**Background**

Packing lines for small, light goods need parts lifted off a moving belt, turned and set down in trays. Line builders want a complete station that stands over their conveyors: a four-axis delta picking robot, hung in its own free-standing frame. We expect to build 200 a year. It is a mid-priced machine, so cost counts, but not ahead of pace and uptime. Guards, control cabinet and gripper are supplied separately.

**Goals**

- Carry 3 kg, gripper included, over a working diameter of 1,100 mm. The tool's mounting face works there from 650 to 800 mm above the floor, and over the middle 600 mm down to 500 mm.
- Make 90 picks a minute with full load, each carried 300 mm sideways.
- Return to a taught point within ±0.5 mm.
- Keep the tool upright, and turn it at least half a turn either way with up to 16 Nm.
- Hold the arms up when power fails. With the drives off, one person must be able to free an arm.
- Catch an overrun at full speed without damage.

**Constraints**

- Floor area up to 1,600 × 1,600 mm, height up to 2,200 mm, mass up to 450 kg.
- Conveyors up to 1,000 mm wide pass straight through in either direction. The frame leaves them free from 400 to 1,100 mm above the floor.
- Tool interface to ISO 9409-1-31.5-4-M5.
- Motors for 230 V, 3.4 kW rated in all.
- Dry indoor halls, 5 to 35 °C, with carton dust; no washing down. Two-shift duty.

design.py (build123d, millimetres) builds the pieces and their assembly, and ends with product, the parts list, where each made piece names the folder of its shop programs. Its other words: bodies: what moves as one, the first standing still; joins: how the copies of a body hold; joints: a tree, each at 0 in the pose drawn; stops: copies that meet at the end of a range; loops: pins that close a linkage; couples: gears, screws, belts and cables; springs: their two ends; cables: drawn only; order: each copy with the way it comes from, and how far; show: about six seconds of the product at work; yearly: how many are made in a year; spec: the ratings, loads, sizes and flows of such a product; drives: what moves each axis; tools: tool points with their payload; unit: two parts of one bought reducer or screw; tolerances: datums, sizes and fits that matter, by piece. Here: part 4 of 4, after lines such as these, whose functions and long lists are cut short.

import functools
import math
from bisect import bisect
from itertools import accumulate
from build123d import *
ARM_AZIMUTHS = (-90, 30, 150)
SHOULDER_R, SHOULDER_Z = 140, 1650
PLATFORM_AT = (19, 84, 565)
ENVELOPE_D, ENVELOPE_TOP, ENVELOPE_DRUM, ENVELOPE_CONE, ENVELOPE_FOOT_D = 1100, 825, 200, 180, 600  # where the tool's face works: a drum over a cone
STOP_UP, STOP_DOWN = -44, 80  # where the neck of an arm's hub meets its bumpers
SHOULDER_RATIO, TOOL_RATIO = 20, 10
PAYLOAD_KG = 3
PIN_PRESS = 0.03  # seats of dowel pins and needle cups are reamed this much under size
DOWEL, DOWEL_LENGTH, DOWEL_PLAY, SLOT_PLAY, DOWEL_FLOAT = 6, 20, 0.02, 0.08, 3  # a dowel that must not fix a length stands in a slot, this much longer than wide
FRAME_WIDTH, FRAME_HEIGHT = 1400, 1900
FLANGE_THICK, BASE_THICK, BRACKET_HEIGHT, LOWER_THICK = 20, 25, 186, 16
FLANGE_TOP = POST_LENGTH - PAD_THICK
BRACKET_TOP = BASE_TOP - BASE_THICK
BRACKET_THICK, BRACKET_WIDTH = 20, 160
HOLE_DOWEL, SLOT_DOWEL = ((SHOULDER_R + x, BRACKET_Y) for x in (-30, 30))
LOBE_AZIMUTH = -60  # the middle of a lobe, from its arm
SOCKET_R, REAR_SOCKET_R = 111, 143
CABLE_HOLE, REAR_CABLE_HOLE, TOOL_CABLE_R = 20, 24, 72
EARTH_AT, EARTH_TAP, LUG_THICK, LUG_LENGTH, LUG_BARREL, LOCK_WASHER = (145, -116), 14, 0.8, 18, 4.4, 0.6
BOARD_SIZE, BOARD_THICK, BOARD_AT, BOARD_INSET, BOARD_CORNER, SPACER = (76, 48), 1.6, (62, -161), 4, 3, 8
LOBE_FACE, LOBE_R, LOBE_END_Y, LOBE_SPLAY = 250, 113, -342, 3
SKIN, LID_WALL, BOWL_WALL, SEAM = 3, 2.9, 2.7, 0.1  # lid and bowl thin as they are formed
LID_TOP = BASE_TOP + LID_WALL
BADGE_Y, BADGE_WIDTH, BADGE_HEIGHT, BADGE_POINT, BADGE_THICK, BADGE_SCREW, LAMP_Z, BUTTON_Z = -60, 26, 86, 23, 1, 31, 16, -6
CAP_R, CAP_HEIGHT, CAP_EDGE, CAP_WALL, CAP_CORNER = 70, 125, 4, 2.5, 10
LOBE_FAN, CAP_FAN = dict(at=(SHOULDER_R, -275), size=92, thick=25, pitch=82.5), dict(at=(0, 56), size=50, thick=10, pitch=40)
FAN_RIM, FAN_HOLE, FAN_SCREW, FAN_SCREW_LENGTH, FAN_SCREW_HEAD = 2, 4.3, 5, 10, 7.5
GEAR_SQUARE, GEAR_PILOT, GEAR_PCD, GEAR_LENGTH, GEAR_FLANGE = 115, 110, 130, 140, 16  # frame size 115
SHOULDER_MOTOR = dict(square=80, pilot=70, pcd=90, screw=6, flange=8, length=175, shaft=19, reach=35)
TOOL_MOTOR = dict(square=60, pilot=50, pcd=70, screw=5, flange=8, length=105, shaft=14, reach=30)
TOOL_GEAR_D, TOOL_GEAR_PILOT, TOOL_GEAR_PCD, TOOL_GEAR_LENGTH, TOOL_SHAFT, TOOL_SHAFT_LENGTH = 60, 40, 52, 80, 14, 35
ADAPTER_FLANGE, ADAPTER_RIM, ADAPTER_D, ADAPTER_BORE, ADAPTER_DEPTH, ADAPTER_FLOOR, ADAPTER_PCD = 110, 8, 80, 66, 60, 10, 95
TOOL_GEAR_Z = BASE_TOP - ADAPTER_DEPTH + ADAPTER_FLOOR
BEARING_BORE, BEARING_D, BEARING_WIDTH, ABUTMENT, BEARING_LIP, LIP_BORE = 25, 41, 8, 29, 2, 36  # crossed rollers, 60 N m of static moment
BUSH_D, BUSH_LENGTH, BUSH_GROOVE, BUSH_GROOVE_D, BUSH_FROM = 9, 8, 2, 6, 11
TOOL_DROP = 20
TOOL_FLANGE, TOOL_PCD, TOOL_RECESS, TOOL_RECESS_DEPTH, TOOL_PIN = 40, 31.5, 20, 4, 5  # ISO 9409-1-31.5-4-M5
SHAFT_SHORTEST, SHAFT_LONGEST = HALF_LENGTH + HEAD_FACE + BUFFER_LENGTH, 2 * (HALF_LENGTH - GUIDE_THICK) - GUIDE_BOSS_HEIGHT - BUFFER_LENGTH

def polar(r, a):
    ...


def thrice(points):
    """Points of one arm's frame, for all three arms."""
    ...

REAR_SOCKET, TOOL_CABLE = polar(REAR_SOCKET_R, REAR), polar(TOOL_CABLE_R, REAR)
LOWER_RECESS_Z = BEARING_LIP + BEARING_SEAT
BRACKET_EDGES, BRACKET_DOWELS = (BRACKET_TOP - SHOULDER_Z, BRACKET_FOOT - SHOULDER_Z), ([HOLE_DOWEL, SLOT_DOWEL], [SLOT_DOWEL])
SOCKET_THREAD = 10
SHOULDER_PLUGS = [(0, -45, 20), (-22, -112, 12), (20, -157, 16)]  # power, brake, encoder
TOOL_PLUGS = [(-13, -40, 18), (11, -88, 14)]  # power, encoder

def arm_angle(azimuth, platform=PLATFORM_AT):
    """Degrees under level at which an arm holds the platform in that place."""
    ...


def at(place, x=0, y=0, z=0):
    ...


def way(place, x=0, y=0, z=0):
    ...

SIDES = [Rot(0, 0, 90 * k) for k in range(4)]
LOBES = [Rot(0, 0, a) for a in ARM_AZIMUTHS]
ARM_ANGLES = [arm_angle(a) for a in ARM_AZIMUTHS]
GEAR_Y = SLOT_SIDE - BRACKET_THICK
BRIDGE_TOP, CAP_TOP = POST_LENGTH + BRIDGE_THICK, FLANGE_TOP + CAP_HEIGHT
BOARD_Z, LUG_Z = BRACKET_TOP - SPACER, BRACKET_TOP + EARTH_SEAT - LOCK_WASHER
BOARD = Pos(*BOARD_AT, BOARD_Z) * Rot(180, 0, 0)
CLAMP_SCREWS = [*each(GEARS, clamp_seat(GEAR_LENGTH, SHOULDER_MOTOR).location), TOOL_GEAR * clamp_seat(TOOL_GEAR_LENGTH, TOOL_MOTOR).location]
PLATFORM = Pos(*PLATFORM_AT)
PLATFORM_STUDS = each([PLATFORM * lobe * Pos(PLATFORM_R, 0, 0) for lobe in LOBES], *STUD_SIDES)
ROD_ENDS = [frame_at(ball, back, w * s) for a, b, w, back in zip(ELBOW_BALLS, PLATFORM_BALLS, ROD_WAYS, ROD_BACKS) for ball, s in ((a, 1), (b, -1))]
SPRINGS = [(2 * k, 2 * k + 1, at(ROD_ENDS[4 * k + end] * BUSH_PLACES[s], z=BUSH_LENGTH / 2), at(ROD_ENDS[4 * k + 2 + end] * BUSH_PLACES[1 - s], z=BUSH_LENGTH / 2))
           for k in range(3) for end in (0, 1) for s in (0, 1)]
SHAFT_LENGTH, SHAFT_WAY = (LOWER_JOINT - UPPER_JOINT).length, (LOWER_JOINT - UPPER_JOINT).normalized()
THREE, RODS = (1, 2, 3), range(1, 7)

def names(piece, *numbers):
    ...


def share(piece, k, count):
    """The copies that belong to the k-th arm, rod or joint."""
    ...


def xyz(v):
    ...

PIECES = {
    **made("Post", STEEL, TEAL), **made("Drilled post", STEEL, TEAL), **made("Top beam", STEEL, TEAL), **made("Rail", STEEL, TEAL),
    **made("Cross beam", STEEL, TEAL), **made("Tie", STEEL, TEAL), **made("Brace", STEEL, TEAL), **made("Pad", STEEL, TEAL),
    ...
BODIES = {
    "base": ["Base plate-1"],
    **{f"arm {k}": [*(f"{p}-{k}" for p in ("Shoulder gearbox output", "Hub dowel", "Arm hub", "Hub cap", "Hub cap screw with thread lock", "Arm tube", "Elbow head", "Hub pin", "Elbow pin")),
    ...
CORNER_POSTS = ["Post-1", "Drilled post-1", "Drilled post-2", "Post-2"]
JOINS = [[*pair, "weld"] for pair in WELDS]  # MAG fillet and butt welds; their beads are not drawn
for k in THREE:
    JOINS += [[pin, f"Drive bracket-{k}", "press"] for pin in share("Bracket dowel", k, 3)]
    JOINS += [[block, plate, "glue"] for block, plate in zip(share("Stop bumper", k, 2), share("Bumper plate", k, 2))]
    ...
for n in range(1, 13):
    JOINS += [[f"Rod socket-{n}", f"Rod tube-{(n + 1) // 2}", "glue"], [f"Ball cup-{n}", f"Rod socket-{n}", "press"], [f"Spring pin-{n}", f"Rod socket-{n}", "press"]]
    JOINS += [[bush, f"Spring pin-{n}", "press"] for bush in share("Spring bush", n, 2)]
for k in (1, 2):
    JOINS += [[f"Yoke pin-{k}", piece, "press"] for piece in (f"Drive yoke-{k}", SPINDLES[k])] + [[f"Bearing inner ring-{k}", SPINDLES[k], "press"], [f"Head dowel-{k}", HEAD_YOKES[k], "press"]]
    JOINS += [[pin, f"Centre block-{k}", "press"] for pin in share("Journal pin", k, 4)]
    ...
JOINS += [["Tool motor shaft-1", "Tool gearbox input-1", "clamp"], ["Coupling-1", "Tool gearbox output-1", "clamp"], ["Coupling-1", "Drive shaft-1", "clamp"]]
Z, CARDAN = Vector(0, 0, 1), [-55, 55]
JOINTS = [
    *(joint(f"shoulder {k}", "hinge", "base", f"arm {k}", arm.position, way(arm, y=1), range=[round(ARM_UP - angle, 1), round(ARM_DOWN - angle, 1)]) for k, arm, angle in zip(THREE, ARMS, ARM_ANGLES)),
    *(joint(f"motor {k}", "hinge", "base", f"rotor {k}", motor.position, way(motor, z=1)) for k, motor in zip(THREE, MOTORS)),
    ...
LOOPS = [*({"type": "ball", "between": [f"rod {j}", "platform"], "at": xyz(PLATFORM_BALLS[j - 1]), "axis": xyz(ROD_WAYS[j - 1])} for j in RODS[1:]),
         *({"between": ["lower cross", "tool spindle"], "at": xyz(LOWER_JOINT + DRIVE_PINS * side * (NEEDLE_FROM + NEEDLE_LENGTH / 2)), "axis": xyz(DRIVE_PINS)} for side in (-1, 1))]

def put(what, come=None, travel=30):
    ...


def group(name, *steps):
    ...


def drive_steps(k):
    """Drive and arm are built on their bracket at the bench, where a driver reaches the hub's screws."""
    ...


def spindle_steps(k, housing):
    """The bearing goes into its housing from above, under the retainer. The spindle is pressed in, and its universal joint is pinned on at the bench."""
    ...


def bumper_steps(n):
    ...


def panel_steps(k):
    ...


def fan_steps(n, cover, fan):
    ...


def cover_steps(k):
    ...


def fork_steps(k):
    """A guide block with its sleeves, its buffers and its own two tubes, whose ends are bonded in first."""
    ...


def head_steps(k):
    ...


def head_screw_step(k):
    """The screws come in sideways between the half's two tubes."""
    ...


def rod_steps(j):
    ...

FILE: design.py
ORDER = [
    put(CORNER_POSTS), *(put(f"Rail-{k + 1}", way(side, y=-1), 120) for k, side in enumerate(SIDES)), *(put(f"Top beam-{k}", Z, 120) for k in range(1, 5)),
    *(put(share("Brace", k + 1, 2), way(side, y=-1), 120) for k, side in enumerate(SIDES)), put(names("Cross beam", 1, 2), Z, 120), put(names("Tie", 1, 2), Z, 120),
    put("Bridge plate-1", -Z), put(names("Pad", *THREE), -Z), put(names("Frame dowel", *THREE), -Z),
    group("robot", put("Base plate-1"), put(share("Board spacer", 1, 12), -Z), put(names("Brake board", *THREE), -Z), put(share("Board screw", 1, 12), -Z),
          put(names("Toothed lock washer", *THREE), -Z), put(names("Earth lug", *THREE), -Z), put(names("Earth screw", *THREE), -Z),
          *(step for k in THREE for step in bumper_steps(2 * k - 1)), *(step for k in THREE for step in drive_steps(k)),
          group("lower bearing", *spindle_steps(1, "Lower plate-1"), put("Coupling-1", Z)), put("@lower bearing", -Z, 180), put(share("Lower plate screw", 1, 9), -Z, 40),
          group("tool drive", put("Tool adapter-1"), put(["Tool gearbox-1", "Tool gearbox output-1", "Tool gearbox input-1"], Z, 110), put(share("Tool drive screw", 1, 4), -Z, 50),
                put(["Tool motor-1", "Tool motor shaft-1"], Z, 50), put(share("Tool drive screw", 3, 4), Z, 120), put("Hub clamp screw with thread lock-4", way(CLAMP_SCREWS[3], z=1), 70)),
          put("@tool drive", Z, 120), put(share("Tool drive screw", 2, 4), Z, 150),
          put("Mounting flange-1", Z, 160), put(share("Base screw", 1, 6), Z, 50), put([*names("Shoulder receptacle", 1, 2), "Rear receptacle-1"], Z),
          fan_steps(4, "Top cap-1", "Cap fan-1"), put("@vented cover 4", Z, 140), put(names("Top cap screw", *THREE), Z, 150),
          *(step for steps in (panel_steps, cover_steps) for k in THREE for step in steps(k))),
    {"put": ["@robot"], "path": [[0, 0, -700], [0, -1400, 0]]}, put(share("Frame lock washer", 1, 6), Z, 150), put(share("Frame bolt", 1, 6), Z, 150),
    group("telescope", fork_steps(1), put("@fork 1"), fork_steps(2), put("@fork 2", -SHAFT_WAY, round(SHAFT_LENGTH)), *head_steps(1), *head_steps(2)),
    put("@telescope", SHAFT_WAY), head_screw_step(1),
    group("moving platform", *spindle_steps(2, "Platform-1"), *(put(f"Ball stud-{n + 7}", way(stud, z=1), 16) for n, stud in enumerate(PLATFORM_STUDS))),
    put("@moving platform", SHAFT_WAY), head_screw_step(2),
    *(step for j in RODS for step in rod_steps(j)),
    *(put(f"Rod spring-{n + 1}", way(ROD_ENDS[2 * a + n // 2 % 2], y=2 * (n % 2) - 1), 12) for n, (a, _, _, _) in enumerate(SPRINGS)),
]

# Supply, from the cabinet, which stands apart with the mains fuses. Its two-channel stop button makes a stop of category 1: the drives brake the axes
# at peak torque, then the safety relay cuts all four and lets the brakes fall in. Each drive trips on its motor's overload.
# Shoulders 1 and 2 have a receptacle each; the rear receptacle serves shoulder 3 and the tool.
#   Shoulder motors 1 to 3: three-phase from a 230 V servo drive each, 5.1 A, 15 A peak, with earth: receptacle -> power cable 4 x 1 mm2.
#   Tool motor: from a 230 V servo drive, 2.6 A, 7.8 A peak, with earth: rear receptacle -> power cable 4 x 0.5 mm2.
#   Protective earth: each receptacle -> earth wire 1.5 mm2 -> a lug and toothed washer on a bare seat of the base plate -> the frame's bolts.
#   Encoders: 5 V 0.2 A and a data pair from each drive: receptacle -> encoder cable. Backup 3.6 V: the cell on the lobe's brake board (J4; the tool's from J5 of board 3).
#   Brakes: 24 V 0.4 A from each drive's brake relay, a bare contact: receptacle -> J1 of the brake board -> J2 -> brake lead.
#   Release buttons and lamps: 24 V 1 A auxiliary rail: receptacle -> J1 -> fuse -> J3 -> two leads each.
#   These hang in a loop in the bowl, under the motor, so that the cover comes down 250 mm and J3 is reached before they are taut.
#   Fans, two cores each: the same rail and fuse -> J6 -> the lobe's fan, 0.13 A; J7 of board 3 -> the cap's fan, 0.06 A, whose lead has slack to lift the cap.
#   If a fan stops, the encoder's heat alarm trips the drive.
# Each kind of lead has a plug of its own: brake JST VH, backup JST PH, and JST XH with two poles for fans, three for the drive and four for the panel.
BOARD_PLUGS = {"J1": (-21, -17), "J2": (-22, 17), "J3": (19, -17), "J4": (-5, 17), "J5": (4, 17), "J6": (14, 17), "J7": (24, 17)}


def cable(d, finish, place, *stops):
    """Each stop is a point and the way the cable runs there."""
    return {"d": d, "finish": finish, "through": [["base", xyz(at(place, *p)), xyz(way(place, *v).normalized())] for p, v in stops]}


def board_plug(name, shift=0, under=0):
    x, y = BOARD_PLUGS[name]
    return tuple(at(BOARD, x + shift, y, BOARD_THICK + under))


def motor_plug(n, shift=0):
    x, z, size = SHOULDER_PLUGS[n]
    return (SHOULDER_R - SHOULDER_MOTOR["square"] / 2 + 2 - size * 0.6, GEAR_Y - GEAR_LENGTH + z + 0.75 * size, SHOULDER_Z - x + shift)


FAN_WIRE, FAN_CORES = 1.3, [("black rubber", -1.25), ("red rubber", 1.25)]  # 0 V and 24 V, side by side


def fan_lead(fan, top, shift):
    """Where a core leaves a fan's frame."""
    return (fan["at"][0] - fan["size"] / 2 + FAN_RIM + shift, fan["at"][1] - fan["size"] / 4, top - fan["thick"])


def down_from(point, dx, dy, to=BRACKET_TOP):
    return [((point[0] + dx, point[1] + dy, z), (0, 0, -1)) for z in (FLANGE_TOP - SOCKET_THREAD, to)]


def lobe_cables(lobe, r):
    socket, back, sink, rise = polar(r, LOBE_AZIMUTH), (0, -1, 0), (0, 0, -1), (0, 0, 1)
    plug = lambda name, shift=0: [(board_plug(name, shift), sink), (board_plug(name, shift, 10), sink)]
    feed = Vector(board_plug("J1", 0, 12))
    span = feed - Vector(socket[0] - 6, socket[1] + 4, feed.Z)
    button, lamp = (LOBE_FACE + BADGE_THICK - 19.1, BUTTON_Z, 2.2), (LOBE_FACE - SKIN - 5, LAMP_Z, 1.25)
    return [
        cable(7, "orange rubber", lobe, *down_from(socket, 1, 4.5, 1720), ((72, -160, 1668), (0, -1, -0.4)), (motor_plug(0), back)),
        cable(6, "black rubber", lobe, *down_from(socket, -2.5, -4, 1715), ((58, -150, 1655), (0, -1, -0.6)), ((70, -250, 1628), (0.2, -1, 0)), (motor_plug(2, -3), back)),
        cable(3, "green and yellow rubber", lobe, *down_from(socket, 5.5, -3), ((socket[0] + 22, (socket[1] + EARTH_AT[1]) / 2 - 2, 1725), (1, 0, 0)),
              ((EARTH_AT[0] - LUG_LENGTH, EARTH_AT[1], LUG_Z - LUG_BARREL / 2), (1, 0, 0))),
        cable(4, "grey rubber", lobe, *down_from(socket, -6, 4, feed.Z), (feed - span / 2 - Z * span.length / 2, span), (feed, rise), (board_plug("J1"), rise)),
        cable(3, "black rubber", lobe, *plug("J2"), ((48, -210, 1694), (0.4, -1, -0.2)), ((78, -265, 1674), (0.3, -1, -0.1)), (motor_plug(1), back)),
        cable(2.5, "red rubber", lobe, *plug("J4"), ((60, -220, 1690), (0, -1, -0.5)), ((76, -305, 1642), (0.3, -1, -0.3)), (motor_plug(2, 4), back)),
        *(cable(FAN_WIRE, finish, lobe, *plug("J6", s), ((86 + s, -200, 1708), (0.4, -1, 0)), (fan_lead(LOBE_FAN, LID_TOP - LID_WALL, s), rise)) for finish, s in FAN_CORES),
        *(cable(1.5, "black rubber", lobe, *plug("J3", 2.5 * n - 3.75), ((79, -141 - 2 * n, 1660), sink), ((80, -150 - 2 * n, 1580), (0.1, -0.4, -1)),
                ((92, -225, 1508 - 2 * n), (0.2, -1, -0.4)), ((137, -290, 1494 - 2 * n), (1, 0, 0)), ((188, -225, 1514 - 2 * n), (0.4, 1, 0.5)), ((226, -140, 1590 - 2 * n), (0.1, 1, 1)),
                ((214, -75, SHOULDER_Z + z + 2 * side), (0.3, 1, 0)), ((x, BADGE_Y + side * half, SHOULDER_Z + z), (1, 0, 0)))
          for n, (x, z, half, side) in enumerate((*end, side) for end in (button, lamp) for side in (-1, 1))),
    ]


def tool_cable(d, finish, dx, plug, start):
    x, z, size = TOOL_PLUGS[plug]
    top = TOOL_GEAR_Z + TOOL_GEAR_LENGTH - z
    return cable(d, finish, Pos(), *start, ((dx[0], TOOL_CABLE_R + dx[1], 1730), (0, 0, 1)), ((dx[0], TOOL_CABLE_R + dx[1], top - 32), (0, 0, 1)),
                 ((-x, TOOL_MOTOR["square"] / 2 - 2 + size, top + dx[1]), (0, -1, 0)))


CABLES = [
    *(c for lobe, r in zip(LOBES, (SOCKET_R, SOCKET_R, REAR_SOCKET_R)) for c in lobe_cables(lobe, r)),
    tool_cable(6, "orange rubber", (4.5, 0), 0, [*down_from(REAR_SOCKET, 6, -4.5, 1730), ((10, 105, 1698), (0, -1, 0))]),
    tool_cable(6, "black rubber", (-3, -3), 1, [*down_from(REAR_SOCKET, -7.5, -3.5, 1725), ((2, 102, 1690), (0, -1, 0))]),
    tool_cable(2.5, "red rubber", (-3, 4), 1, [*((tuple(at(LOBES[2], *board_plug("J5", 0, under))), (0, 0, -1)) for under in (0, 15)), ((26, 160, 1692), (0, -1, -0.2)), ((14, 100, 1700), (-0.5, -1, 0.4))]),
    *(cable(FAN_WIRE, finish, Pos(), *((tuple(at(LOBES[2], *board_plug("J7", s, under))), (0, 0, -1)) for under in (0, 15)), ((18 - s, 165, 1682), (0, -1, -0.2)),
            ((-s, 105, 1680), (-0.3, -1, 0.2)), *(((-6 - s, TOOL_CABLE_R + 2, z), (0, 0, 1)) for z in (1730, FLANGE_TOP)), ((-22 - s, 56, 1810), (-1, -1, 0)),
            ((-46 - s, 10, 1810), (0, -1, 0)), ((-46 - s, -20, 1835), (0, 0, 1)), ((-44 - s, 15, 1860), (0.2, 1, 0.2)), (fan_lead(CAP_FAN, CAP_TOP - CAP_WALL, -s), (0, 0, 1)))
      for finish, s in FAN_CORES),
]


def go(x, y, z, tool, seconds):
    return {"move": {**{f"shoulder {k}": round(arm_angle(a, (x, y, z + TOOL_DROP)) - drawn, 1) for k, a, drawn in zip(THREE, ARM_AZIMUTHS, ARM_ANGLES)}, "tool": tool}, "seconds": seconds}


def visit(x, y, z, tool):
    """Over a place, down to it, and up again."""
    return [go(x, y, z + 100, tool, 0.7), go(x, y, z, tool, 0.35), go(x, y, z + 100, tool, 0.35)]


DRUM_FOOT = ENVELOPE_TOP - ENVELOPE_DRUM


def dowelled(datums, places=(), d=None, slots=()):
    """The dowels place the shoulder axes, so their holes and the sides of their slots are held closer than the rest."""
    return {"general": "ISO 2768-mK", "datums": [xyz(p) for p in datums],
            "features": [*({"at": xyz(p), "d": d, "size": "H7", "position": 0.04} for p in places), *({"at": xyz(p), "place": 0.03} for p in slots)]}


SLOT_WALLS = thrice([(SLOT_DOWEL[0], SLOT_DOWEL[1] + side * (DOWEL + SLOT_PLAY) / 2) for side in (-1, 1)])
product = {
    "name": "Four-axis delta picker robot in its frame",
    "yearly": 200,
    "pieces": PIECES,
    "bodies": BODIES,
    "joins": JOINS,
    "joints": JOINTS,
    "loops": LOOPS,
    "stops": [{"joint": "telescope", "at": round(SHAFT_SHORTEST - SHAFT_LENGTH, 2), "between": ["Guide block-2", "Shaft buffer-1"]},
              {"joint": "telescope", "at": round(SHAFT_LONGEST - SHAFT_LENGTH, 2), "between": ["Guide block-2", "Boss buffer-1"]},
              *({"joint": f"shoulder {k}", "at": round(stop - angle, 1), "between": [f"Arm hub-{k}", bumper]}
                for k, angle in zip(THREE, ARM_ANGLES) for stop, bumper in zip((STOP_UP, STOP_DOWN), share("Stop bumper", k, 2)))],
    "couples": [*({"follows": f"motor {k}", "drive": f"shoulder {k}", "ratio": SHOULDER_RATIO, "between": [f"Shoulder gearbox input-{k}", f"Shoulder gearbox output-{k}"], "unit": True} for k in THREE),
                {"follows": "tool motor", "drive": "tool", "ratio": TOOL_RATIO, "between": ["Tool gearbox input-1", "Tool gearbox output-1"], "unit": True}],
    # The tool's peak is the torque limit set in its drive; motor and gearing alone would give 36 N m.
    "drives": [*({"joint": f"shoulder {k}", "by": [f"Shoulder motor-{k}", f"Shoulder motor shaft-{k}"], "rated": 60, "peak": 178, "speed": 900, "brake": True} for k in THREE),
               {"joint": "tool", "by": ["Tool motor-1", "Tool motor shaft-1"], "rated": 12, "peak": 16, "speed": 1800, "brake": False}],
    "tools": [{"on": "Tool flange-1", "at": xyz(at(PLATFORM, z=-TOOL_DROP)), "payload_kg": PAYLOAD_KG}],
    "springs": [{"copy": f"Rod spring-{n + 1}", "from": [f"rod {i + 1}", xyz(a - (b - a).normalized() * BUSH_GROOVE_D / 2)], "to": [f"rod {j + 1}", xyz(b + (b - a).normalized() * BUSH_GROOVE_D / 2)]} for n, (i, j, a, b) in enumerate(SPRINGS)],
    "cables": CABLES,
    "order": ORDER,
    "show": [*visit(-ENVELOPE_D / 2, 0, DRUM_FOOT, 0), *visit(ENVELOPE_D / 2, 0, DRUM_FOOT, 180), *visit(0, -ENVELOPE_D / 2, ENVELOPE_TOP - 100, 90),
             *visit(0, ENVELOPE_FOOT_D / 2, DRUM_FOOT - ENVELOPE_CONE, -90), go(*PLATFORM_AT[:2], PLATFORM_AT[2] - TOOL_DROP, 0, 0.6)],
    "spec": {"grams": 385000, "size": [FRAME_WIDTH, FRAME_WIDTH, CAP_TOP], "volts": 230, "watts": 3400,
             "loads": [{"joint": "tool", "newton_metres": 16}], "mates": [["Tool flange-1", f"PCD {TOOL_PCD}"]]},
    "tolerances": {
        "Base plate": dowelled([(0, ADAPTER_D, -BASE_THICK), (ADAPTER_D / 2, 0, -BASE_THICK / 2)], [(*p, DOWEL - BASE_THICK) for p in thrice([HOLE_DOWEL])], DOWEL + DOWEL_PLAY,
                               [(*p, DOWEL - BASE_THICK) for p in SLOT_WALLS]),
        "Lower plate": dowelled([(0, BEARING_D, LOWER_THICK), (BEARING_D / 2, 0, LOWER_RECESS_Z / 2)], slots=[(*p, LOWER_THICK - DOWEL) for p in SLOT_WALLS]),
        "Drive bracket": dowelled([(0, BRACKET_EDGES[0], -1), (0, -GEAR_PCD / 2, -BRACKET_THICK), (GEAR_PILOT / 2, 0, -BRACKET_THICK / 2)],
                                  [(SHOULDER_R - x, y - math.copysign(DOWEL, y), -BRACKET_THICK / 2) for y, dowels in zip(BRACKET_EDGES, BRACKET_DOWELS) for x, _ in dowels], DOWEL - PIN_PRESS),
    },
}
